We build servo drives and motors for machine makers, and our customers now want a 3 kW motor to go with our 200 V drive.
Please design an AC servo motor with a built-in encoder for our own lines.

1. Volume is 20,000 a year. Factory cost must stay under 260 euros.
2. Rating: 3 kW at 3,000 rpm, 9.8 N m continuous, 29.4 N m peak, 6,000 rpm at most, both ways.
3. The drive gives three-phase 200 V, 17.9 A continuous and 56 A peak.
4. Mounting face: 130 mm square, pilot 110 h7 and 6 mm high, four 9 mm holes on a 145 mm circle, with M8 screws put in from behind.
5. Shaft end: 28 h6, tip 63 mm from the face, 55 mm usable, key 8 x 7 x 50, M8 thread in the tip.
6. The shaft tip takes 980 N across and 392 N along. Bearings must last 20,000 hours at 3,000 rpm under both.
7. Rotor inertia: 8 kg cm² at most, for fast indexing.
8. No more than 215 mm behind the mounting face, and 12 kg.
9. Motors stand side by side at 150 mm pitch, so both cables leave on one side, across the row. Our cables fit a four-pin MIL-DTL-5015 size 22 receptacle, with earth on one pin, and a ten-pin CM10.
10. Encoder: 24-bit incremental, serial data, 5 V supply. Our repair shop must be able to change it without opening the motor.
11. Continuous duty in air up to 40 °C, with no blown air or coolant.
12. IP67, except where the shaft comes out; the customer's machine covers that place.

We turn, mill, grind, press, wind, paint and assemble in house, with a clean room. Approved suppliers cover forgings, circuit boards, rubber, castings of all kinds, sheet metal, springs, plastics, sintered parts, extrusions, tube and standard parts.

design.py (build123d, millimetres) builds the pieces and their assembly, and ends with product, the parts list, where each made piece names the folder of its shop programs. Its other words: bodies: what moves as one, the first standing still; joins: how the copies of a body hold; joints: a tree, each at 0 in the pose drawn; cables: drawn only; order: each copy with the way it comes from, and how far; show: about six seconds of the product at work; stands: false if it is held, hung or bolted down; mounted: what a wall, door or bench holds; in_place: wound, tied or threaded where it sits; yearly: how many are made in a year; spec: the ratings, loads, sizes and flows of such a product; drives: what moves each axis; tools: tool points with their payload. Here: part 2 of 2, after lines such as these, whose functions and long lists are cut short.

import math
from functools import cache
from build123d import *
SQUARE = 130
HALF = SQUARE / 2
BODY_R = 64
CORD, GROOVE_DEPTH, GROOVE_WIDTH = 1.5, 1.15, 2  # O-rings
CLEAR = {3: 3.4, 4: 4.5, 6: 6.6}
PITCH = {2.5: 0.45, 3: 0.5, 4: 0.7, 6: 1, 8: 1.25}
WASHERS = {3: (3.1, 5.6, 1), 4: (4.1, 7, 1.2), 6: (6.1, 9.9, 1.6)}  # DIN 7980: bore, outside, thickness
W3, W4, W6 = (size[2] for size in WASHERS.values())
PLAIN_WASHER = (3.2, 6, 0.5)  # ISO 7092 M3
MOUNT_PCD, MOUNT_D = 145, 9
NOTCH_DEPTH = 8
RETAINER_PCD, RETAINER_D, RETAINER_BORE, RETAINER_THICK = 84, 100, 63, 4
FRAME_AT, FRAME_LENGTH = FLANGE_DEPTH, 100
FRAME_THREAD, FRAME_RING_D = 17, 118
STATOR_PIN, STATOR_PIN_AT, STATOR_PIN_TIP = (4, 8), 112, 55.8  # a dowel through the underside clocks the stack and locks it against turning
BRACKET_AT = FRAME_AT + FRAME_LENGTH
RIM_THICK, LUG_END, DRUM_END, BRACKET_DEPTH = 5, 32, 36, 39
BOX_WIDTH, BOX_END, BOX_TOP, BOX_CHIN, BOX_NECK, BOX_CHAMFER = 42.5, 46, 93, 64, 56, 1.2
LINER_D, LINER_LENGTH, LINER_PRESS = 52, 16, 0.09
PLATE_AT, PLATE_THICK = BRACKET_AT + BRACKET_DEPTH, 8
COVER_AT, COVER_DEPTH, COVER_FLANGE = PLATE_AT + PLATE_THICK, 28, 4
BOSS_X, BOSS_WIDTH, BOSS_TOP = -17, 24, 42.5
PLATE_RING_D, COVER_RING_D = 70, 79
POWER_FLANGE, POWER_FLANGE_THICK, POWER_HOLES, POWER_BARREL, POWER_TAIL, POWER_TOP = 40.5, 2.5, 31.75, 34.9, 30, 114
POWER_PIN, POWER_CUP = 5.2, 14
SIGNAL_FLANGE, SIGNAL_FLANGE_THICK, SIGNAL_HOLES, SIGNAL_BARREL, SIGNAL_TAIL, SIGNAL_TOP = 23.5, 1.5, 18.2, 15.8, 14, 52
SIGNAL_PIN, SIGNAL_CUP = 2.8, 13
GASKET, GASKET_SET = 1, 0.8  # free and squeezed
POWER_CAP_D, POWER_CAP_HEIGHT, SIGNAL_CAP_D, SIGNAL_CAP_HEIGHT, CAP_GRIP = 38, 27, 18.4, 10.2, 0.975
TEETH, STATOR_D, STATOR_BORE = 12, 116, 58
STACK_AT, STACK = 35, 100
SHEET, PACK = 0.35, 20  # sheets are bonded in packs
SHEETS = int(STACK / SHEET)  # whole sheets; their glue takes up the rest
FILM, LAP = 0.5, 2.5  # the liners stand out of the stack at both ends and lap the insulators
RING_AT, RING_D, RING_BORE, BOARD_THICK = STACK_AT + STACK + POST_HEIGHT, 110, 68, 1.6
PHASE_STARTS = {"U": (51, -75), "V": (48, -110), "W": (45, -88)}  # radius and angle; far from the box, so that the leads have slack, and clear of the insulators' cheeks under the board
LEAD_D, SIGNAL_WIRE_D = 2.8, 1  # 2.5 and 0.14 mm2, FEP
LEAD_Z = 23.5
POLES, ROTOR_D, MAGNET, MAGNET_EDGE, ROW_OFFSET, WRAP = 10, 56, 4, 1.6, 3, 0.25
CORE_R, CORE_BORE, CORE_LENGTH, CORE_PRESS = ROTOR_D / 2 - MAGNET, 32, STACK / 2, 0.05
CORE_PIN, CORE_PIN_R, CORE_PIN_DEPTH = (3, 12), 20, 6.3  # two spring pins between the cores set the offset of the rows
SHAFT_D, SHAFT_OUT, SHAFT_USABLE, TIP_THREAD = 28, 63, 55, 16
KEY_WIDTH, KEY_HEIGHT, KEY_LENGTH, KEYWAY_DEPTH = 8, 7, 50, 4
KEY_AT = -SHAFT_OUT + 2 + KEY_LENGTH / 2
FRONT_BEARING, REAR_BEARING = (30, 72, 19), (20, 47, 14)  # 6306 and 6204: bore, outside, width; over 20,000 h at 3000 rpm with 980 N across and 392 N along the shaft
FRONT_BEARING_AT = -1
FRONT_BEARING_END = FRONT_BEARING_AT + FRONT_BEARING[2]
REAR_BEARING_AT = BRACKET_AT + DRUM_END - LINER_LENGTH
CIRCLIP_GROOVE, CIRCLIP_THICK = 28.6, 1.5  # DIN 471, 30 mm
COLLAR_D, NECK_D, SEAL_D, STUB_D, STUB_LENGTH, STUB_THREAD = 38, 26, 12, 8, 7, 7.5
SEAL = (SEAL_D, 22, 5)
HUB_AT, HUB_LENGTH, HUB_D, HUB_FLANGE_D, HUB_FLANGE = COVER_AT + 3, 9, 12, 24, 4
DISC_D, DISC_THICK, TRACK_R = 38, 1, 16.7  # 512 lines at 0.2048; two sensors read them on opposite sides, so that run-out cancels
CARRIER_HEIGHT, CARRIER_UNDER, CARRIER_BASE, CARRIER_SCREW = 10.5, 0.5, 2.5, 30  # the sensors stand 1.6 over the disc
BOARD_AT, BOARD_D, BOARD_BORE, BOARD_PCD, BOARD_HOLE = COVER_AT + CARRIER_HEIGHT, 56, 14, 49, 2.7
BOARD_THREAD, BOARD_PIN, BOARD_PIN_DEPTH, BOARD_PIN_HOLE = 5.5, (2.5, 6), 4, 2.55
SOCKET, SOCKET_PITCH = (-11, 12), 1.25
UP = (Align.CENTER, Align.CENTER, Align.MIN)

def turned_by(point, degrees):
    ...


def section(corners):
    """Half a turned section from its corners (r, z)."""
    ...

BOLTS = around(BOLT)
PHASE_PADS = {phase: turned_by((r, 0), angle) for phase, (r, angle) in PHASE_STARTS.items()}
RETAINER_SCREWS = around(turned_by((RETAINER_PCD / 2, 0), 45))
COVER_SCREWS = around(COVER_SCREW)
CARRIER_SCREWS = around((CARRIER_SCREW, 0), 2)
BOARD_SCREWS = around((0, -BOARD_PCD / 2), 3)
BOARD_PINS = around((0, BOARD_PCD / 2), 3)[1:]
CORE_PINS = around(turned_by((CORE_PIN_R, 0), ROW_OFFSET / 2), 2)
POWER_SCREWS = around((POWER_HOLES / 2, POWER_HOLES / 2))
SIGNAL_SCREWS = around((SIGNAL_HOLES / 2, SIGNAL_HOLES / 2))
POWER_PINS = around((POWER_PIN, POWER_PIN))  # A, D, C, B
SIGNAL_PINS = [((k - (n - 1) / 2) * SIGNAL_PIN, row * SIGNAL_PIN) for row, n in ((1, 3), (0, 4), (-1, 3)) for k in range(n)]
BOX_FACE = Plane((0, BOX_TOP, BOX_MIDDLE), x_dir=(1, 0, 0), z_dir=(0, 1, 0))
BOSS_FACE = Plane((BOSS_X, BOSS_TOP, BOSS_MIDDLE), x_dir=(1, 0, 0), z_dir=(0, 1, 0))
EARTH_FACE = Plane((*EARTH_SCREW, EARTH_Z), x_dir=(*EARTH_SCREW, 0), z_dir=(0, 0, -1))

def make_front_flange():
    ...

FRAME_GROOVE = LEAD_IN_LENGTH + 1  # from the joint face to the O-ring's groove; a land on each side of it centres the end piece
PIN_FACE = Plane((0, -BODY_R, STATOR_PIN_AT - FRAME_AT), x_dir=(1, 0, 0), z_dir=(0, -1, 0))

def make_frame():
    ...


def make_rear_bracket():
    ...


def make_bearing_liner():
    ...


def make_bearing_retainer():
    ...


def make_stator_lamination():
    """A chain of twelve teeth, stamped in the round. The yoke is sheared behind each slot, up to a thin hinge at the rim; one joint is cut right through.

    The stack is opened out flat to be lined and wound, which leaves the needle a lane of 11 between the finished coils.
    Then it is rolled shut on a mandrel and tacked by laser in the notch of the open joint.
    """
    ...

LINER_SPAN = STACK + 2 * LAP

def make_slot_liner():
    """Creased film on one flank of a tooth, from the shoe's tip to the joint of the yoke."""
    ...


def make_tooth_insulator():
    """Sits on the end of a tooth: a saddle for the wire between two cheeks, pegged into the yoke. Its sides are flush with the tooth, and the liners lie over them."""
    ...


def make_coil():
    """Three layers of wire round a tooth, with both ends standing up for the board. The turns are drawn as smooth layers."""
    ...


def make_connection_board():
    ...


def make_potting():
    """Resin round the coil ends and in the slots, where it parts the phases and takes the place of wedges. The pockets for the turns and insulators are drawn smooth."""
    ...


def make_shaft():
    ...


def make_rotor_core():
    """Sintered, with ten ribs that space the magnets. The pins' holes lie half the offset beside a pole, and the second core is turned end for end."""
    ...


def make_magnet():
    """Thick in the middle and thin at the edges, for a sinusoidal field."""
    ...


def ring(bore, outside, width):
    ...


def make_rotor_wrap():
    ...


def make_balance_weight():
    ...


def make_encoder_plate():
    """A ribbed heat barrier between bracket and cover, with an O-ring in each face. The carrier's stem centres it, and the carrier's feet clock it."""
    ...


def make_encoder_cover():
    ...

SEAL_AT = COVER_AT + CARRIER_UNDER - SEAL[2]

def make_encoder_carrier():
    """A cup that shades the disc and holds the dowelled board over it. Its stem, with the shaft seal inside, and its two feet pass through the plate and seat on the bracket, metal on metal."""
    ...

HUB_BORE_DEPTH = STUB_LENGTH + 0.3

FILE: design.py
def make_encoder_hub():
    """No key: the hub is turned to the magnets' angle, then its screw clamps it to the shaft's shoulder."""
    r, flange, bore = HUB_D / 2, HUB_FLANGE_D / 2, STUB_D / 2
    with BuildPart() as hub:
        revolve(section([(bore + 0.3, 0), (r + 1, 0), (r + 1, HUB_FLANGE - 2), (flange, HUB_FLANGE - 2), (flange, HUB_FLANGE), (r, HUB_FLANGE), (r, HUB_LENGTH - 0.4), (r - 0.4, HUB_LENGTH),
                         (CLEAR[3] / 2, HUB_LENGTH), (CLEAR[3] / 2, HUB_BORE_DEPTH), (bore, HUB_BORE_DEPTH), (bore, 0.3)]), Axis.Z)
    return hub.part


def make_code_disc():
    """Its bore is loose on purpose: the track is centred to 0.005 under a microscope, with the hub turning on its own bore, before the glue is cured."""
    return ring(HUB_D + 0.1, DISC_D, DISC_THICK)


def make_encoder_board():
    with BuildPart() as board:
        add(ring(BOARD_BORE, BOARD_D, BOARD_THICK))
        for spots, d in ((BOARD_SCREWS, BOARD_HOLE), (BOARD_PINS, BOARD_PIN_HOLE)):
            with Locations(*spots):
                Hole(d / 2)
    return board.part


# ---------------------------------------------------------------- connectors

def gasket(size, corner, screws, opening):
    with BuildPart() as piece:
        with BuildSketch():
            RectangleRounded(size, size, corner)
            Circle(opening / 2, mode=Mode.SUBTRACT)
            with Locations(*screws):
                Circle(1.6, mode=Mode.SUBTRACT)
        extrude(amount=GASKET)
    return piece.part


def make_power_gasket():
    return gasket(POWER_FLANGE, 2, POWER_SCREWS, POWER_TAIL + 0.5)


def make_signal_gasket():
    return gasket(SIGNAL_FLANGE, 2, SIGNAL_SCREWS, SIGNAL_TAIL + 0.5)


def cap(d, height, barrel, shoulder, crown, pip):
    r, bore = d / 2, barrel * CAP_GRIP / 2
    wall = r - bore
    with BuildPart() as piece:
        revolve(section([(barrel / 2 + 0.2, 0), (r, 0), (r, height - crown, shoulder), (pip, height, 2), (pip / 3, height + 2, pip / 2), (0, height + 2), (0, height + 0.4),
                         (pip * 0.6, height - wall + 0.3), (bore, height - crown - wall * 0.8, shoulder - wall), (bore, 1.2)]), Axis.Z)
    return piece.part


def make_power_cap():
    return cap(POWER_CAP_D, POWER_CAP_HEIGHT, POWER_BARREL, 8, 2, 3.2)


def make_signal_cap():
    return cap(SIGNAL_CAP_D, SIGNAL_CAP_HEIGHT, SIGNAL_BARREL, 3, 1, 3.6)


def receptacle(size, thick, screws, barrel, top, tail, pins, pin_d, cup):
    """z = 0 is the flange's underside. The shell and its insulating insert are drawn as one solid."""
    with BuildPart() as shell:
        with BuildSketch():
            RectangleRounded(size, size, 2)
        extrude(amount=thick)
        revolve(section([(0, -cup / 2), (tail / 2 - 0.5, -cup / 2), (tail / 2, 0.5 - cup / 2), (tail / 2, 0), (barrel / 2, 0), (barrel / 2, top - 0.6), (barrel / 2 - 0.6, top),
                         (barrel * 0.42, top), (barrel * 0.42, thick), (0, thick)]), Axis.Z)
        with Locations((0, barrel * 0.42, thick)):
            Box(barrel / 14, barrel / 14, top - thick - 1, align=UP)  # the key that clocks the plug
        for spots, d in ((screws, CLEAR[3]), (pins, pin_d)):
            with Locations(*spots):
                Hole(d / 2)
    return shell.part


def contact(d, length, cup, cup_d):
    with BuildPart() as pin:
        revolve(section([(0, length), (d / 2, length, d * 0.4), (d / 2, -cup / 2), (cup_d / 2, -cup / 2), (cup_d / 2, -cup), (cup_d * 0.38, -cup), (cup_d * 0.38, -cup * 0.65), (0, -cup * 0.65)]), Axis.Z)
    return pin.part


def make_power_receptacle():
    return receptacle(POWER_FLANGE, POWER_FLANGE_THICK, POWER_SCREWS, POWER_BARREL, POWER_TOP - BOX_TOP - GASKET_SET, POWER_TAIL, POWER_PINS, 3.6, POWER_CUP)


def make_power_contact():
    return contact(3.6, 16, POWER_CUP, 5.4)


def make_signal_receptacle():
    return receptacle(SIGNAL_FLANGE, SIGNAL_FLANGE_THICK, SIGNAL_SCREWS, SIGNAL_BARREL, SIGNAL_TOP - BOSS_TOP - GASKET_SET, SIGNAL_TAIL, SIGNAL_PINS, 1, SIGNAL_CUP)


def make_signal_contact():
    return contact(1, 7, SIGNAL_CUP, 1.8)


SOCKET_SIZE, PLUG_SIZE = (9.5, 4.1, 4.25), (7.5, 5.5, 3)  # JST GH, five ways, side entry


def make_board_socket():
    with BuildPart() as socket:
        Box(*SOCKET_SIZE, align=UP)
        with Locations((0, 1 - SOCKET_SIZE[1] / 2, SOCKET_SIZE[2] / 2)):
            Box(*PLUG_SIZE, align=(Align.CENTER, Align.MIN, Align.CENTER), mode=Mode.SUBTRACT)
            with Locations((0, 0, PLUG_SIZE[2] / 2)):
                Box(2, PLUG_SIZE[1], 0.6, align=(Align.CENTER, Align.MIN, Align.CENTER), mode=Mode.SUBTRACT)
    return socket.part


def make_harness_plug():
    with BuildPart() as plug:
        Box(*PLUG_SIZE, align=(Align.CENTER, Align.MIN, Align.CENTER))
        with Locations((0, 0, PLUG_SIZE[2] / 2)):
            Box(1.9, PLUG_SIZE[1], 0.5, align=(Align.CENTER, Align.MIN, Align.CENTER))  # key
    return plug.part


LUG_THICK, LUG_REACH = 0.8, 11


def make_earth_lug():
    with BuildPart() as lug:
        with BuildSketch():
            Circle(3.75)
            Rectangle(3.6, LUG_REACH - 4, align=(Align.CENTER, Align.MIN))
            Circle(2.15, mode=Mode.SUBTRACT)
        extrude(amount=LUG_THICK)
        with BuildSketch(Plane.XZ.offset(-LUG_REACH)):
            with Locations((0, 2.2)):
                Circle(2.2)
                Circle(LEAD_D / 2, mode=Mode.SUBTRACT)
        extrude(amount=5)
    return lug.part


# ---------------------------------------------------------------- standard parts

def bearing_ring(size, outer):
    """The inner ring, or the outer ring with its balls and shields as one solid."""
    bore, outside, width = size
    r, part, big = bore / 2, bore / 2 + (outside - bore) * 0.16, outside / 2
    seal = big - (outside - bore) * 0.12
    with BuildPart() as piece:
        if outer:
            revolve(section([(part + 0.02, 0.5), (seal, 0.5), (seal, 0), (big, 0, 1), (big, width, 1), (seal, width), (seal, width - 0.5), (part + 0.02, width - 0.5)]), Axis.Z)
        else:
            revolve(section([(r, 0, 1), (part, 0), (part, width), (r, width, 1)]), Axis.Z)
        with Locations((0, 0, width / 2)):
            Torus((r + big) / 2, (big - r) * 0.3 - 0.02 * outer, mode=Mode.ADD if outer else Mode.SUBTRACT)  # the balls' track
    return piece.part


def make_front_inner_ring():
    return bearing_ring(FRONT_BEARING, False)


def make_front_outer_ring():
    return bearing_ring(FRONT_BEARING, True)


def make_rear_inner_ring():
    return bearing_ring(REAR_BEARING, False)


def make_rear_outer_ring():
    return bearing_ring(REAR_BEARING, True)


def make_key():
    with BuildPart() as key:
        with BuildSketch():
            SlotOverall(KEY_LENGTH, KEY_WIDTH)
        extrude(amount=KEY_HEIGHT)
        chamfer(key.edges().filter_by(Plane.XY), 0.3)
    return key.part


def make_circlip():
    with BuildPart() as clip:
        with BuildSketch():
            with Locations((0, -0.7)):
                Circle(CIRCLIP_GROOVE / 2 + 2.8)
            with Locations((-3.2, 16.5), (3.2, 16.5)):
                Circle(2.4)
                Circle(1, mode=Mode.SUBTRACT)
            Circle(CIRCLIP_GROOVE / 2, mode=Mode.SUBTRACT)
            Rectangle(2, 25, align=(Align.CENTER, Align.MIN), mode=Mode.SUBTRACT)
        extrude(amount=CIRCLIP_THICK)
    return clip.part


WAVE_ROOM, WAVE_PRESS, WAVE_STRIP = LINER_LENGTH - REAR_BEARING[2], 0.3, 0.46


def make_wave_washer():
    """Drawn near its fitted height; free, it stands 3.8 high."""
    rise = (WAVE_ROOM + WAVE_PRESS - WAVE_STRIP) / 2
    waves = [Spline(*[(*turned_by((r, 0), a), rise * (1 + math.cos(math.radians(4 * a)))) for a in range(0, 360, 9)], periodic=True) for r in (19.4, 23.2)]
    with BuildPart() as washer:
        add(Solid.extrude(Face.make_surface_from_curves(*[w.edge() for w in waves]), (0, 0, WAVE_STRIP)))
    return washer.part


def make_shaft_seal():
    r, big, width = SEAL[0] / 2, SEAL[1] / 2, SEAL[2]
    with BuildPart() as seal:
        revolve(section([(big, 0), (big, width), (r + 1, width), (r - 0.1, 1.5), (r + 0.6, 0.6), (r + 1.6, 0.6), (r + 2, width - 1.2), (big - 1.2, width - 1.2), (big - 1.2, 0)]), Axis.Z)
    return seal.part


def o_ring(bore):
    with BuildPart() as piece:
        Torus((bore + CORD) / 2, CORD / 2)
    return piece.part


def spring_washer(m):
    bore, outside, thick = WASHERS[m]
    with BuildPart() as washer:
        add(ring(bore, outside, thick))
        Box(outside, 0.4, thick, align=(Align.MIN, Align.CENTER, Align.MIN), mode=Mode.SUBTRACT)
    return washer.part


def shank(m, length):
    return [(0, -length), (m * 0.39, -length), (m / 2, m * 0.11 - length), (m / 2, 0)]


def dowel(d, length):
    """ISO 2338."""
    r, c = d / 2, d / 10
    with BuildPart() as pin:
        revolve(section([(0, 0), (r - c, 0), (r, c), (r, length - c), (r - c, length), (0, length)]), Axis.Z)
    return pin.part


def spring_pin(d, length):
    """ISO 8752, as it sits in its hole."""
    with BuildPart() as pin:
        add(dowel(d + 0.03, length))
        Hole(d * 0.3)
        Box(d, 0.3, length, align=(Align.MIN, Align.CENTER, Align.MIN), mode=Mode.SUBTRACT)
    return pin.part


def cap_screw(m, length, knurls=0):
    """ISO 4762; those on the outside have a straight knurl on the head."""
    head, key = {3: (5.5, 2.5), 6: (10, 5)}[m]
    with BuildPart() as screw:
        revolve(section([*shank(m, length), (head / 2, 0), (head / 2, m * 0.9), (head * 0.45, m), (0, m)]), Axis.Z)
        with BuildSketch(Plane.XY.offset(m)):
            RegularPolygon(key / 2, 6, major_radius=False)
        extrude(amount=-m * 0.55, mode=Mode.SUBTRACT)
        if knurls:
            with BuildSketch(Plane.XY.offset(m)):
                with PolarLocations(head / 2, knurls):
                    RegularPolygon(head / 45, 4)
            extrude(amount=-m * 0.85, mode=Mode.SUBTRACT)
    return screw.part


def countersunk_screw(m, length, head, key):
    """ISO 10642; z = 0 is the top of the head."""
    with BuildPart() as screw:
        revolve(section([*shank(m, length)[:-1], (m / 2, (m - head) / 2), (head / 2, 0), (0, 0)]), Axis.Z)
        with BuildSketch():
            RegularPolygon(key / 2, 6, major_radius=False)
        extrude(amount=-m * 0.4, mode=Mode.SUBTRACT)
    return screw.part


def pan_screw(m, length, head, height):
    """A domed head with a cross recess."""
    with BuildPart() as screw:
        revolve(section([*shank(m, length), (head / 2, 0), (head / 2, height, height * 0.6), (0, height)]), Axis.Z)
        for turn in (0, 90):
            with BuildSketch(Plane.XY.offset(height)):
                Rectangle(head * 0.52, head * 0.15, rotation=turn)
            extrude(amount=-height * 0.6, taper=8, mode=Mode.SUBTRACT)
    return screw.part


# ---------------------------------------------------------------- places in the product

AXIS = Location((0, 0, HALF), (90, 0, 0))
FLIP = Rot(180, 0, 0)


def at(depth, spot=(0, 0), turn=0):
    return AXIS * Pos(*spot, depth) * Rot(0, 0, turn)


def point(place, *xyz):
    return list((place * Pos(*xyz)).position)


TOOTH_ANGLES = [360 * k / TEETH for k in range(TEETH)]
SLOT_ANGLES = [a + 180 / TEETH for a in TOOTH_ANGLES]
ROWS = [(STACK_AT + row * CORE_LENGTH, row * ROW_OFFSET) for row in (0, 1)]
ON_BOX, ON_BOSS, ON_EARTH = at(BRACKET_AT) * BOX_FACE.location, at(COVER_AT) * BOSS_FACE.location, at(BRACKET_AT) * EARTH_FACE.location
POWER, SIGNAL = ON_BOX * Pos(0, 0, GASKET_SET), ON_BOSS * Pos(0, 0, GASKET_SET)
ON_BOARD = at(BOARD_AT + BOARD_THICK, SOCKET)
PLUG = ON_BOARD * Pos(0, 1 - SOCKET_SIZE[1] / 2, SOCKET_SIZE[2] / 2)
RING_IN_GROOVE = FRAME_GROOVE + GROOVE_WIDTH / 2

if __name__ == "__main__":
    lamination, liner, insulator, coil = make_stator_lamination(), make_slot_liner(), make_tooth_insulator(), make_coil()
    core, magnet, weight = make_rotor_core(), make_magnet(), make_balance_weight()
    power_contact, signal_contact = make_power_contact(), make_signal_contact()
    frame_ring, washer6, washer4, washer3 = o_ring(FRAME_RING_D), spring_washer(6), spring_washer(4), spring_washer(3)
    front_bolt, rear_bolt, cover_screw, carrier_screw = cap_screw(6, 35, 36), cap_screw(6, 45, 36), cap_screw(3, 20, 30), cap_screw(3, 16)
    retainer_screw, plain_washer, row_pin, board_dowel = countersunk_screw(4, 12, 8.96, 2.5), ring(*PLAIN_WASHER), spring_pin(*CORE_PIN), dowel(*BOARD_PIN)
    power_screw, signal_screw, board_screw = pan_screw(3, 10, 5.6, 2.4), pan_screw(3, 8, 5.6, 2.4), pan_screw(2.5, 6, 5, 2.1)
    assembly = Compound(children=[
        at(0) * make_front_flange(),  # Front flange-1
        at(FRAME_AT) * make_frame(),  # Frame-1
        at(FRAME_AT) * PIN_FACE.location * Pos(0, 0, STATOR_PIN_TIP - BODY_R) * dowel(*STATOR_PIN),  # Stator dowel-1
        at(BRACKET_AT) * make_rear_bracket(),  # Rear bracket-1
        *[at(z) * frame_ring for z in (FRAME_AT - RING_IN_GROOVE, BRACKET_AT + RING_IN_GROOVE)],  # Frame O-ring
        *[at(NOTCH_DEPTH, p) * FLIP * washer6 for p in BOLTS],  # Bolt washer
        *[at(BRACKET_AT + LUG_END, p) * washer6 for p in BOLTS],  # Bolt washer
        *[at(NOTCH_DEPTH - W6, p) * FLIP * front_bolt for p in BOLTS],  # Front bolt
        *[at(BRACKET_AT + LUG_END + W6, p) * rear_bolt for p in BOLTS],  # Rear bolt
        *[at(STACK_AT + k * STACK / SHEETS) * lamination for k in range(SHEETS)],  # Stator lamination
        *[at(STACK_AT - LAP, turn=a) * liner for a in TOOTH_ANGLES],  # Slot liner
        *[at(STACK_AT + STACK + LAP, turn=a) * FLIP * liner for a in TOOTH_ANGLES],  # Slot liner
        *[at(STACK_AT, turn=a) * FLIP * insulator for a in TOOTH_ANGLES],  # Tooth insulator
        *[at(STACK_AT + STACK, turn=a) * insulator for a in TOOTH_ANGLES],  # Tooth insulator
        *[at(STACK_AT, turn=a) * coil for a in TOOTH_ANGLES],  # Stator coil
        at(RING_AT) * make_connection_board(),  # Connection board-1
        at(STACK_AT) * make_potting(),  # Potting-1
        at(0) * make_shaft(),  # Shaft-1
        at(KEY_AT, (0, SHAFT_D / 2 - KEYWAY_DEPTH)) * Plane.ZX.location * make_key(),  # Key-1
        *[place * core for place in (at(STACK_AT), at(STACK_AT + STACK, turn=ROW_OFFSET) * FLIP)],  # Rotor core
        *[at(STACK_AT + CORE_LENGTH - CORE_PIN[1] / 2, p) * row_pin for p in CORE_PINS],  # Core pin
        *[at(z + 0.1, turn=a + 360 * k / POLES) * magnet for z, a in ROWS for k in range(POLES)],  # Rotor magnet
        at(STACK_AT) * make_rotor_wrap(),  # Rotor wrap-1
        *[place * weight for place in (at(STACK_AT, (0, -21.5)) * FLIP, at(STACK_AT + STACK, (0, 21.5)))],  # Balance weight
        at(FRONT_BEARING_AT) * make_front_inner_ring(),  # Front bearing inner ring-1
        at(FRONT_BEARING_AT) * make_front_outer_ring(),  # Front bearing outer ring-1
        at(FRONT_BEARING_AT - CIRCLIP_THICK) * make_circlip(),  # Circlip-1
        at(FRONT_BEARING_END) * make_bearing_retainer(),  # Bearing retainer-1
        *[at(FRONT_BEARING_END + RETAINER_THICK - 0.02, p) * retainer_screw for p in RETAINER_SCREWS],  # Retainer screw
        at(REAR_BEARING_AT) * make_rear_inner_ring(),  # Rear bearing inner ring-1
        at(REAR_BEARING_AT) * make_rear_outer_ring(),  # Rear bearing outer ring-1
        at(REAR_BEARING_AT) * make_bearing_liner(),  # Bearing liner-1
        at(REAR_BEARING_AT + REAR_BEARING[2] - WAVE_PRESS / 2) * make_wave_washer(),  # Wave washer-1
        at(PLATE_AT) * make_encoder_plate(),  # Encoder plate-1
        at(PLATE_AT + GROOVE_DEPTH / 2) * o_ring(PLATE_RING_D),  # Plate O-ring-1
        at(COVER_AT - GROOVE_DEPTH / 2) * o_ring(COVER_RING_D),  # Cover O-ring-1
        at(SEAL_AT) * make_shaft_seal(),  # Shaft seal-1
        at(COVER_AT) * make_encoder_carrier(),  # Encoder carrier-1
        *[at(BOARD_AT - BOARD_PIN_DEPTH, p) * board_dowel for p in BOARD_PINS],  # Board dowel
        *[at(COVER_AT + CARRIER_BASE, p) * washer3 for p in CARRIER_SCREWS],  # Bright washer
        *[at(COVER_AT + CARRIER_BASE + W3, p) * carrier_screw for p in CARRIER_SCREWS],  # Carrier screw
        at(HUB_AT) * make_encoder_hub(),  # Encoder hub-1
        at(HUB_AT + HUB_FLANGE) * make_code_disc(),  # Code disc-1
        at(HUB_AT + HUB_LENGTH) * washer3,  # Bright washer-3
        at(HUB_AT + HUB_LENGTH + W3) * cap_screw(3, 8),  # Hub screw-1
        at(BOARD_AT) * make_encoder_board(),  # Encoder board-1
        *[at(BOARD_AT + BOARD_THICK, p) * board_screw for p in BOARD_SCREWS],  # Board screw
        ON_BOARD * make_board_socket(),  # Board socket-1
        PLUG * make_harness_plug(),  # Harness plug-1
        at(COVER_AT) * make_encoder_cover(),  # Encoder cover-1
        *[at(COVER_AT + COVER_FLANGE, p) * washer3 for p in COVER_SCREWS],  # Small washer
        *[at(COVER_AT + COVER_FLANGE + W3, p) * cover_screw for p in COVER_SCREWS],  # Cover screw
        ON_BOSS * Pos(0, 0, (GASKET_SET - GASKET) / 2) * make_signal_gasket(),  # Signal gasket-1
        SIGNAL * make_signal_receptacle(),  # Signal receptacle-1
        *[SIGNAL * Pos(p) * signal_contact for p in SIGNAL_PINS],  # Signal contact
        *[SIGNAL * Pos(*p, SIGNAL_FLANGE_THICK) * signal_screw for p in SIGNAL_SCREWS],  # Signal screw
        SIGNAL * Pos(0, 0, SIGNAL_FLANGE_THICK) * make_signal_cap(),  # Signal cap-1
        ON_EARTH * make_earth_lug(),  # Earth lug-1
        ON_EARTH * Pos(0, 0, LUG_THICK) * washer4,  # Lock washer-1
        ON_EARTH * Pos(0, 0, LUG_THICK + W4) * pan_screw(4, 8, 8, 3.1),  # Earth screw-1
        ON_BOX * Pos(0, 0, (GASKET_SET - GASKET) / 2) * make_power_gasket(),  # Power gasket-1
        POWER * make_power_receptacle(),  # Power receptacle-1
        *[POWER * Pos(p) * power_contact for p in POWER_PINS],  # Power contact
        *[POWER * Pos(*p, POWER_FLANGE_THICK) * plain_washer for p in POWER_SCREWS],  # Plain washer
        *[POWER * Pos(*p, POWER_FLANGE_THICK + PLAIN_WASHER[2]) * washer3 for p in POWER_SCREWS],  # Bright washer
        *[POWER * Pos(*p, POWER_FLANGE_THICK + PLAIN_WASHER[2] + W3) * power_screw for p in POWER_SCREWS],  # Power screw
        POWER * Pos(0, 0, POWER_FLANGE_THICK) * make_power_cap(),  # Power cap-1
    ])


def copies(name, count, first=1):
    return [f"{name}-{k}" for k in range(first, first + count)]


def made(folder, material, finish, **more):
    return {"folder": folder, "material": material, "finish": finish, **more}


def bought(name, material, finish, **more):
    return {"bought": name, "material": material, "finish": finish, **more}


def threads(m, length, places):
    return [{"male": False, "d": m, "pitch": PITCH[m], "from": point(p, 0, 0, 0), "to": point(p, 0, 0, -length)} for p in places]


def put(names, way=None, travel=30):
    return {"put": [names] if isinstance(names, str) else names, **({"from": way, "travel": travel} if way else {})}


def station(place, spot, way):
    """A point and a heading on a lead's way."""
    return ["stator", point(place, *spot), list(Vector(point(place, *way)) - place.position)]


def circling(place, r, z, angles, sense=1):
    return [station(place, (*turned_by((r, 0), a), z), (*turned_by((0, sense), a), 0)) for a in angles]


def wire(d, finish, *stations):
    return {"d": d, "finish": finish, "through": list(stations)}


FRONT, REAR, TOP, BOTTOM = [0, 1, 0], [0, -1, 0], [0, 0, 1], [0, 0, -1]
BLACK = "gloss black paint"
LAMINATIONS, LINERS, COILS = copies("Stator lamination", SHEETS), copies("Slot liner", 2 * TEETH), copies("Stator coil", TEETH)
PACKS = {f"pack {k // PACK + 1}": LAMINATIONS[k:k + PACK] for k in range(0, SHEETS, PACK)}
INSULATORS, MAGNETS = copies("Tooth insulator", 2 * TEETH), copies("Rotor magnet", 2 * POLES)
POWER_CONTACTS, SIGNAL_CONTACTS = copies("Power contact", 4), copies("Signal contact", len(SIGNAL_PINS))
ROW_PINS, BOARD_DOWELS = copies("Core pin", 2), copies("Board dowel", 2)
POWER_UNIT = "circular receptacle MIL-DTL-5015 22-22P, 4 pins, 500 V 46 A"
SIGNAL_UNIT = "circular receptacle CM10-R10P, 10 pins, 30 V 3 A"
# Motor bearings: steel shields that don't rub, and C3 clearance for the press fit and the warmer inner ring
FRONT_UNIT = "shielded ball bearing 6306-2Z/C3, 30 x 72 x 19, polyurea grease to 150 C"
REAR_UNIT = "shielded ball bearing 6204-2Z/C3, 20 x 47 x 14, polyurea grease to 150 C"

IN_DRUM, IN_COVER, UPWARD = at(BRACKET_AT), at(COVER_AT), (0, 1, 0)
LEAD_BEND, BOARD_Z = 8.5, RING_AT + BOARD_THICK - BRACKET_AT
LOOP_R, LOOP_Z = 24.5, 20


def power_cup(pin):
    """Where a lead enters its solder cup, and where it ends."""
    return [station(POWER, (*POWER_PINS[pin], -depth), (0, 0, 1)) for depth in (POWER_CUP, POWER_CUP * 0.7)]


def phase_lead(phase, colour, pin, leaves, neck):
    """Half way round the drum, then up the box: the slack lets the receptacle lift 30 mm for soldering."""
    r, angle = PHASE_STARTS[phase]
    return wire(LEAD_D, colour, station(IN_DRUM, (*PHASE_PADS[phase], BOARD_Z), (0, 0, 1)), *circling(IN_DRUM, r, BOARD_Z + LEAD_BEND, [angle + math.degrees(LEAD_BEND / r)]),
                *circling(IN_DRUM, r, LEAD_Z, [-45, 10, leaves]), station(IN_DRUM, (POWER_PINS[pin][0], *neck), UPWARD), *power_cup(pin))


def harness_wire(k, colour, pin):
    """One turn round the board: the slack lets the cover lie aside while the plug is pushed in."""
    across = (k - 2) * SOCKET_PITCH
    return wire(SIGNAL_WIRE_D, colour, station(PLUG, (across, PLUG_SIZE[1], 0), UPWARD), station(IN_COVER, (SOCKET[0] + 8, LOOP_R - across, LOOP_Z - 4), (1, 0, 0)),
                *circling(IN_COVER, LOOP_R - across, LOOP_Z, [30, -40, -110, -180], -1),
                *[station(SIGNAL, (*SIGNAL_PINS[pin], -depth), (0, 0, 1)) for depth in (SIGNAL_CUP, SIGNAL_CUP * 0.7)])


PHASE_LEADS = [phase_lead("U", "red plastic", 0, 66, (68, 21.5)), phase_lead("V", "white plastic", 3, 70, (61, 28.5)), phase_lead("W", "blue plastic", 2, 80, (60, 27.5))]
EARTH_LEAD = wire(LEAD_D, "green plastic", *[station(ON_EARTH, (0, y, 2.2), UPWARD) for y in (LUG_REACH - 4, LUG_REACH)], *circling(IN_DRUM, 53, LEAD_Z, [195, 155, 114], -1),
                  station(IN_DRUM, (POWER_PINS[1][0], 68, 21.5), UPWARD), *power_cup(1))
HARNESS = [harness_wire(k, f"{colour} plastic", pin) for k, (colour, pin) in enumerate((("red", 3), ("blue", 0), ("white", 1), ("black", 8), ("green", 9)))]

product = {
    "name": "AC servo motor, 3 kW, with encoder",
    "yearly": 20000,
    "pieces": {
        "Front flange": made("front_flange", "aluminium A380", BLACK),
        "Frame": made("frame", "aluminium 6063-T6", BLACK, threads=threads(6, FRAME_THREAD, [Pos(*p, z) for p in BOLTS for z in (FRAME_THREAD, FRAME_LENGTH)])),
        "Rear bracket": made("rear_bracket", "aluminium A380", BLACK),
        "Encoder cover": made("encoder_cover", "aluminium A380", BLACK),
        "Encoder plate": made("encoder_plate", "PPS-GF40", "black plastic"),
        "Encoder carrier": made("encoder_carrier", "aluminium A380", "aluminium"),
        "Encoder hub": made("encoder_hub", "brass C360", "brass"),
        "Encoder board": made("encoder_board", "FR4", "green"),
        "Shaft": made("shaft", "steel C45", "steel"),
        "Rotor core": made("rotor_core", "sintered steel", "steel"),
        "Bearing retainer": made("bearing_retainer", "structural steel S355", "zinc steel"),
        "Bearing liner": made("bearing_liner", "steel C45", "steel"),
        "Stator lamination": made("stator_lamination", "electrical steel M270-35A", "steel"),  # EN 10106, fully annealed, insulated on both faces
        "Slot liner": made("slot_liner", "PET", "ivory plastic"),  # polyester film with aramid paper on both faces, class F
        "Tooth insulator": made("tooth_insulator", "PBT-GF30 V0", "black plastic"),
        "Stator coil": bought("enamelled copper wire 1.4 mm, class F, 31 turns", "copper", "copper", grams=106),  # the wire is bought; it is wound on its tooth while the stack lies open
        "Connection board": made("connection_board", "FR4", "green"),
        "Power gasket": made("power_gasket", "rubber NBR", "black rubber"),
        "Signal gasket": made("signal_gasket", "rubber NBR", "black rubber"),
        "Power cap": made("power_cap", "TPE", "gloss black plastic"),
        "Signal cap": made("signal_cap", "TPE", "gloss black plastic"),
        "Potting": bought("epoxy potting resin, class F", "resin", "#ddd6c2 plastic", grams=448),
        "Rotor magnet": bought("NdFeB segment magnet N48UH, nickel plated", "NdFeB", "nickel", grams=17.1),
        "Rotor wrap": bought("glass fibre banding tape with epoxy, 0.25 mm", "glass fibre tape", "#b9a66b plastic", grams=7.8, flexible=True),  # flexible while it is wound, hard once cured
        "Balance weight": bought("epoxy balancing putty", "resin", "#c8452c plastic", grams=0.05),
        "Front bearing inner ring": bought(FRONT_UNIT, "bearing steel 100Cr6", "steel", grams=100),
        "Front bearing outer ring": bought(FRONT_UNIT, "bearing steel 100Cr6", "steel", grams=250),
        "Rear bearing inner ring": bought(REAR_UNIT, "bearing steel 100Cr6", "steel", grams=32),
        "Rear bearing outer ring": bought(REAR_UNIT, "bearing steel 100Cr6", "steel", grams=76),
        "Key": bought("parallel key DIN 6885 A 8 x 7 x 50", "steel C45", "steel", grams=21),
        "Circlip": bought("circlip DIN 471 30 x 1.5", "spring steel", "blackened steel", grams=3.3, flexible=True),
        "Wave washer": bought("wave spring for a 47 mm bore, 4 waves, 3.8 free, 130 N at 2 mm", "spring steel", "blackened steel", grams=1.8, flexible=True),
        "Shaft seal": bought("radial shaft seal 12 x 22 x 5, FKM", "rubber FKM", "brown rubber", grams=2),
        "Code disc": bought("reflective glass code disc for iC-PZ205, 512 lines and index track, 38 x 12 x 1", "glass", "chrome", grams=2.5),
        "Board socket": bought("JST GH socket SM05B-GHS-TB, 5 pins", "PA6", "ivory plastic", grams=0.3),
        "Harness plug": bought("JST GH plug GHR-05V-S, 5 pins", "PBT-GF30", "white plastic", grams=0.2),
        "Power receptacle": bought(POWER_UNIT, "aluminium A380", BLACK, grams=34),
        "Power contact": bought(POWER_UNIT, "brass C360", "silver", grams=2.8),
        "Signal receptacle": bought(SIGNAL_UNIT, "zinc", BLACK, grams=9),
        "Signal contact": bought(SIGNAL_UNIT, "brass C360", "gold", grams=0.17),
        "Earth lug": bought("crimp ring terminal M4, 2.5 mm2", "copper", "tin", grams=0.6),
        "Stator dowel": {"bought": "ISO2338 4x8", "material": "stainless steel 304"},
        "Core pin": bought("slotted spring pin ISO 8752 3 x 12", "spring steel", "blackened steel", grams=0.4),
        "Board dowel": {"bought": "ISO2338 2.5x6"},
        "Frame O-ring": {"bought": f"ORING {FRAME_RING_D}x{CORD}", "material": "rubber FKM"},
        "Plate O-ring": {"bought": f"ORING {PLATE_RING_D}x{CORD}", "material": "rubber FKM"},
        "Cover O-ring": {"bought": f"ORING {COVER_RING_D}x{CORD}", "material": "rubber NBR"},
        "Bolt washer": bought("spring washer DIN 7980 M6", "spring steel", "blackened steel", grams=0.6),
        "Lock washer": bought("spring washer DIN 7980 M4, zinc plated", "spring steel", "zinc steel", grams=0.24),
        "Small washer": bought("spring washer DIN 7980 M3", "spring steel", "blackened steel", grams=0.13),
        "Bright washer": bought("spring washer DIN 7980 M3, zinc plated", "spring steel", "zinc steel", grams=0.13),
        "Plain washer": bought("small washer ISO 7092 M3, zinc plated", "steel DC01", "zinc steel", grams=0.08),
        "Front bolt": {"bought": "ISO4762 M6x35", "finish": "blackened steel"},
        "Rear bolt": {"bought": "ISO4762 M6x45", "finish": "blackened steel"},
        "Retainer screw": {"bought": "ISO10642 M4x12", "finish": "blackened steel"},  # with a locking patch
        "Cover screw": {"bought": "ISO4762 M3x20", "finish": "blackened steel"},
        "Carrier screw": {"bought": "ISO4762 M3x16", "finish": "zinc steel"},
        "Hub screw": {"bought": "ISO4762 M3x8", "finish": "zinc steel"},
        "Earth screw": {"bought": "ISO7045 M4x8", "finish": "zinc steel"},
        "Board screw": {"bought": "ISO7045 M2.5x6", "finish": "zinc steel"},
        "Power screw": {"bought": "ISO7045 M3x10", "finish": "zinc steel"},
        "Signal screw": {"bought": "ISO7045 M3x8", "finish": "zinc steel"},
    },
    "bodies": {
        "stator": ["Front flange-1"],
        "rotor": ["Shaft-1", "Key-1", *copies("Rotor core", 2), *ROW_PINS, *MAGNETS, "Rotor wrap-1", *copies("Balance weight", 2), "Front bearing inner ring-1", "Rear bearing inner ring-1",
                  "Circlip-1", "Encoder hub-1", "Code disc-1", "Bright washer-3", "Hub screw-1"],
    },

    "joins": [
        *[[a, b, "glue"] for a, b in zip(LAMINATIONS, LAMINATIONS[1:])],  # the coated sheets are glued as they leave the die, and cured in packs under pressure
        *[[sheet, "Frame-1", "press"] for sheet in LAMINATIONS],  # the frame is shrunk on
        ["Stator dowel-1", "Frame-1", "press"],
        *[[pin, core, "press"] for pin in ROW_PINS for core in copies("Rotor core", 2)],
        *[[pin, "Encoder carrier-1", "press"] for pin in BOARD_DOWELS],
        *[[name, "Potting-1", "glue"] for name in (*LINERS, *INSULATORS, *COILS, LAMINATIONS[0], LAMINATIONS[-1], "Connection board-1", "Frame-1")],
        *[[name, "Connection board-1", "solder"] for name in COILS],
        *[[name, "Shaft-1", "press"] for name in ("Key-1", *copies("Rotor core", 2), "Front bearing inner ring-1", "Rear bearing inner ring-1")],
        *[[name, f"Rotor core-{k // POLES + 1}", "glue"] for k, name in enumerate(MAGNETS)],
        *[[f"Balance weight-{k}", f"Rotor core-{k}", "glue"] for k in (1, 2)],
        *[["Rotor wrap-1", name, "glue"] for name in MAGNETS],
        ["Circlip-1", "Shaft-1", "snap"],  # opened with pliers
        ["Bearing liner-1", "Rear bracket-1", "press"],
        ["Shaft seal-1", "Encoder carrier-1", "press"],
        ["Code disc-1", "Encoder hub-1", "glue"],
        ["Board socket-1", "Encoder board-1", "solder"],
        ["Harness plug-1", "Board socket-1", "press"],
        ["Power cap-1", "Power receptacle-1", "press"],
        ["Signal cap-1", "Signal receptacle-1", "press"],
    ],
    "joints": [{"name": "shaft", "type": "hinge", "on": "stator", "moves": "rotor", "at": [0, 0, HALF], "axis": FRONT}],
    "drives": [{"joint": "shaft", "by": [COILS[0], MAGNETS[0]], "rated": 9.8, "peak": 29.4, "speed": 6000 * 6, "brake": False}],
    "tools": [{"on": "Shaft-1", "at": [0, SHAFT_OUT, HALF], "payload_kg": 100}],
    # Rails and leads. The drive stands in its own cabinet and is left out; it holds the fuses, the overload trip, the dynamic brake and the torque-off input.
    #   Motor, 3 x 200 V, 17.9 A rated and 56 A peak, from the drive: power pins A, B, C -> 2.5 mm2 leads U, V, W -> connection board -> coils -> star point.
    #   The sequence U, V, W turns the shaft forward: anticlockwise, seen from the load.
    #   Earth: power pin D -> green lead -> lug and screw of its own in the bracket. Bare spigots carry it to frame and flange, the cover's screws to the cover.
    #   Encoder, 5 V 150 mA, from the drive: signal pins 4 (5 V) and 9 (0 V) -> harness -> board socket; the board makes its own 3.3 V.
    #   Position data, RS-485: signal pins 1 and 2. Frame ground: signal pin 10 -> harness -> plated hole in the board -> its screw -> carrier -> bracket.
    #   There is no brake, fan or stop button on the motor.
    "cables": [*PHASE_LEADS, EARTH_LEAD, *HARNESS],
    "order": [
        *[{"group": name, "steps": [put(sheets[0]), *[put(sheet, REAR, 2) for sheet in sheets[1:]]]} for name, sheets in PACKS.items()],
        {"group": "stator", "steps": [
            *[put(f"@{name}", REAR if k else None, 5) for k, name in enumerate(PACKS)],
            # the stack is opened out at its hinges to be insulated and wound, and closed before the board goes on
            put(INSULATORS[:TEETH], FRONT, 10), put(INSULATORS[TEETH:], REAR, 10), put(LINERS, REAR, LINER_SPAN + 15),
            {"put": COILS, "in_place": "wound"}, put("Connection board-1", REAR, 10)]},
        {"group": "wound frame", "steps": [
            put("Frame-1"), put("Stator dowel-1", BOTTOM, 12), put("@stator", REAR, 125), {"put": ["Potting-1"], "in_place": "poured"},
            # the frame has now grown on the stack: its spigots and grooves are finished, true to the stator's bore
            put("Frame O-ring-1", FRONT, 20), put("Frame O-ring-2", REAR, 25)]},
        {"group": "rotor", "steps": [
            put("Shaft-1"), put("Rotor core-1", REAR, 160), put(ROW_PINS, REAR, 115), put("Rotor core-2", REAR, 110),
            put(MAGNETS[:POLES], FRONT, 130), put(MAGNETS[POLES:], REAR, 105),  # magnetised after balancing
            {"put": ["Rotor wrap-1"], "in_place": "wound"}, put("Balance weight-1", FRONT, 100), put("Balance weight-2", REAR, 60),
            put("Bearing retainer-1", FRONT, 90), put(["Front bearing inner ring-1", "Front bearing outer ring-1"], FRONT, 85), put("Circlip-1", FRONT, 70),
            put(["Rear bearing inner ring-1", "Rear bearing outer ring-1"], REAR, 45)]},
        {"group": "bracket", "steps": [put("Rear bracket-1"), put("Bearing liner-1", FRONT, 40),  # the liner's bore is now finished, true to the bracket's spigot
                                       put("Wave washer-1", FRONT, 40), put("Earth lug-1", FRONT, 35), put("Lock washer-1", FRONT, 35), put("Earth screw-1", FRONT, 40)]},
        {"group": "carrier", "steps": [put("Encoder carrier-1"), put("Shaft seal-1", FRONT, 15), put(BOARD_DOWELS, REAR, 10),
                                       put("Encoder plate-1", FRONT, 15), put("Plate O-ring-1", FRONT, 10), put("Cover O-ring-1", REAR, 15)]},
        {"group": "disc", "steps": [put("Encoder hub-1"), put("Code disc-1", REAR, 10)]},
        {"group": "board", "steps": [put("Encoder board-1"), put("Board socket-1", REAR, 10)]},
        {"group": "cover", "steps": [
            put("Encoder cover-1"), put("Signal gasket-1", TOP, 10), put(["Signal receptacle-1", *SIGNAL_CONTACTS], TOP, 20), put(copies("Signal screw", 4), TOP, 20)]},
        put("Front flange-1"), put("@rotor", REAR, 95), put(copies("Retainer screw", 4), REAR, 180),
        put("@wound frame", REAR, 175), put(copies("Bolt washer", 4), FRONT, 15), put(copies("Front bolt", 4), FRONT, 45),
        put("@bracket", REAR, 60), put(copies("Bolt washer", 4, 5), REAR, 20), put(copies("Rear bolt", 4), REAR, 60),
        put("Power gasket-1", TOP, 10), put(["Power receptacle-1", *POWER_CONTACTS], TOP, 20),
        put(copies("Plain washer", 4), TOP, 25), put(copies("Bright washer", 4, 4), TOP, 25), put(copies("Power screw", 4), TOP, 30),
        put("@carrier", REAR, 25), put(copies("Bright washer", 2), REAR, 15), put(copies("Carrier screw", 2), REAR, 30),
        put("@disc", REAR, 15), put("Bright washer-3", REAR, 10), put("Hub screw-1", REAR, 15),
        put("@board", REAR, 10), put(copies("Board screw", 3), REAR, 15), put("Harness plug-1", TOP, 10),  # then the encoder is run, and stores its error table and the magnets' angle
        put("@cover", REAR, 30), put(copies("Small washer", 4), REAR, 30), put(copies("Cover screw", 4), REAR, 45),
        put("Key-1", TOP, 15), put("Power cap-1", TOP, 30), put("Signal cap-1", TOP, 15),
    ],
    "show": [{"move": {"shaft": 90}, "seconds": 0.6}, {"move": {"shaft": 180}, "seconds": 0.6}, {"move": {"shaft": 360}, "seconds": 0.8},
             {"move": {"shaft": 1440}, "seconds": 2, "steady": True}, {"move": {"shaft": 0}, "seconds": 2}],
    "stands": False,
    "mounted": ["Front flange-1"],
    "spec": {
        "size": [SQUARE, SHAFT_OUT + COVER_AT + COVER_DEPTH, None], "grams": 10500, "volts": 200, "watts": 3000, "ip": 67,
        "mates": [["Front flange-1", f"PCD {MOUNT_PCD}"], ["Shaft-1", "M8"]],
        "loads": [{"on": "Shaft-1", "newtons": 980, "way": [0, 0, -1], "at": [0, SHAFT_OUT, HALF]}, {"on": "Shaft-1", "newtons": 392, "way": REAR, "at": [0, SHAFT_OUT, HALF]},
                  {"joint": "shaft", "newton_metres": 29.4}],
    },
}
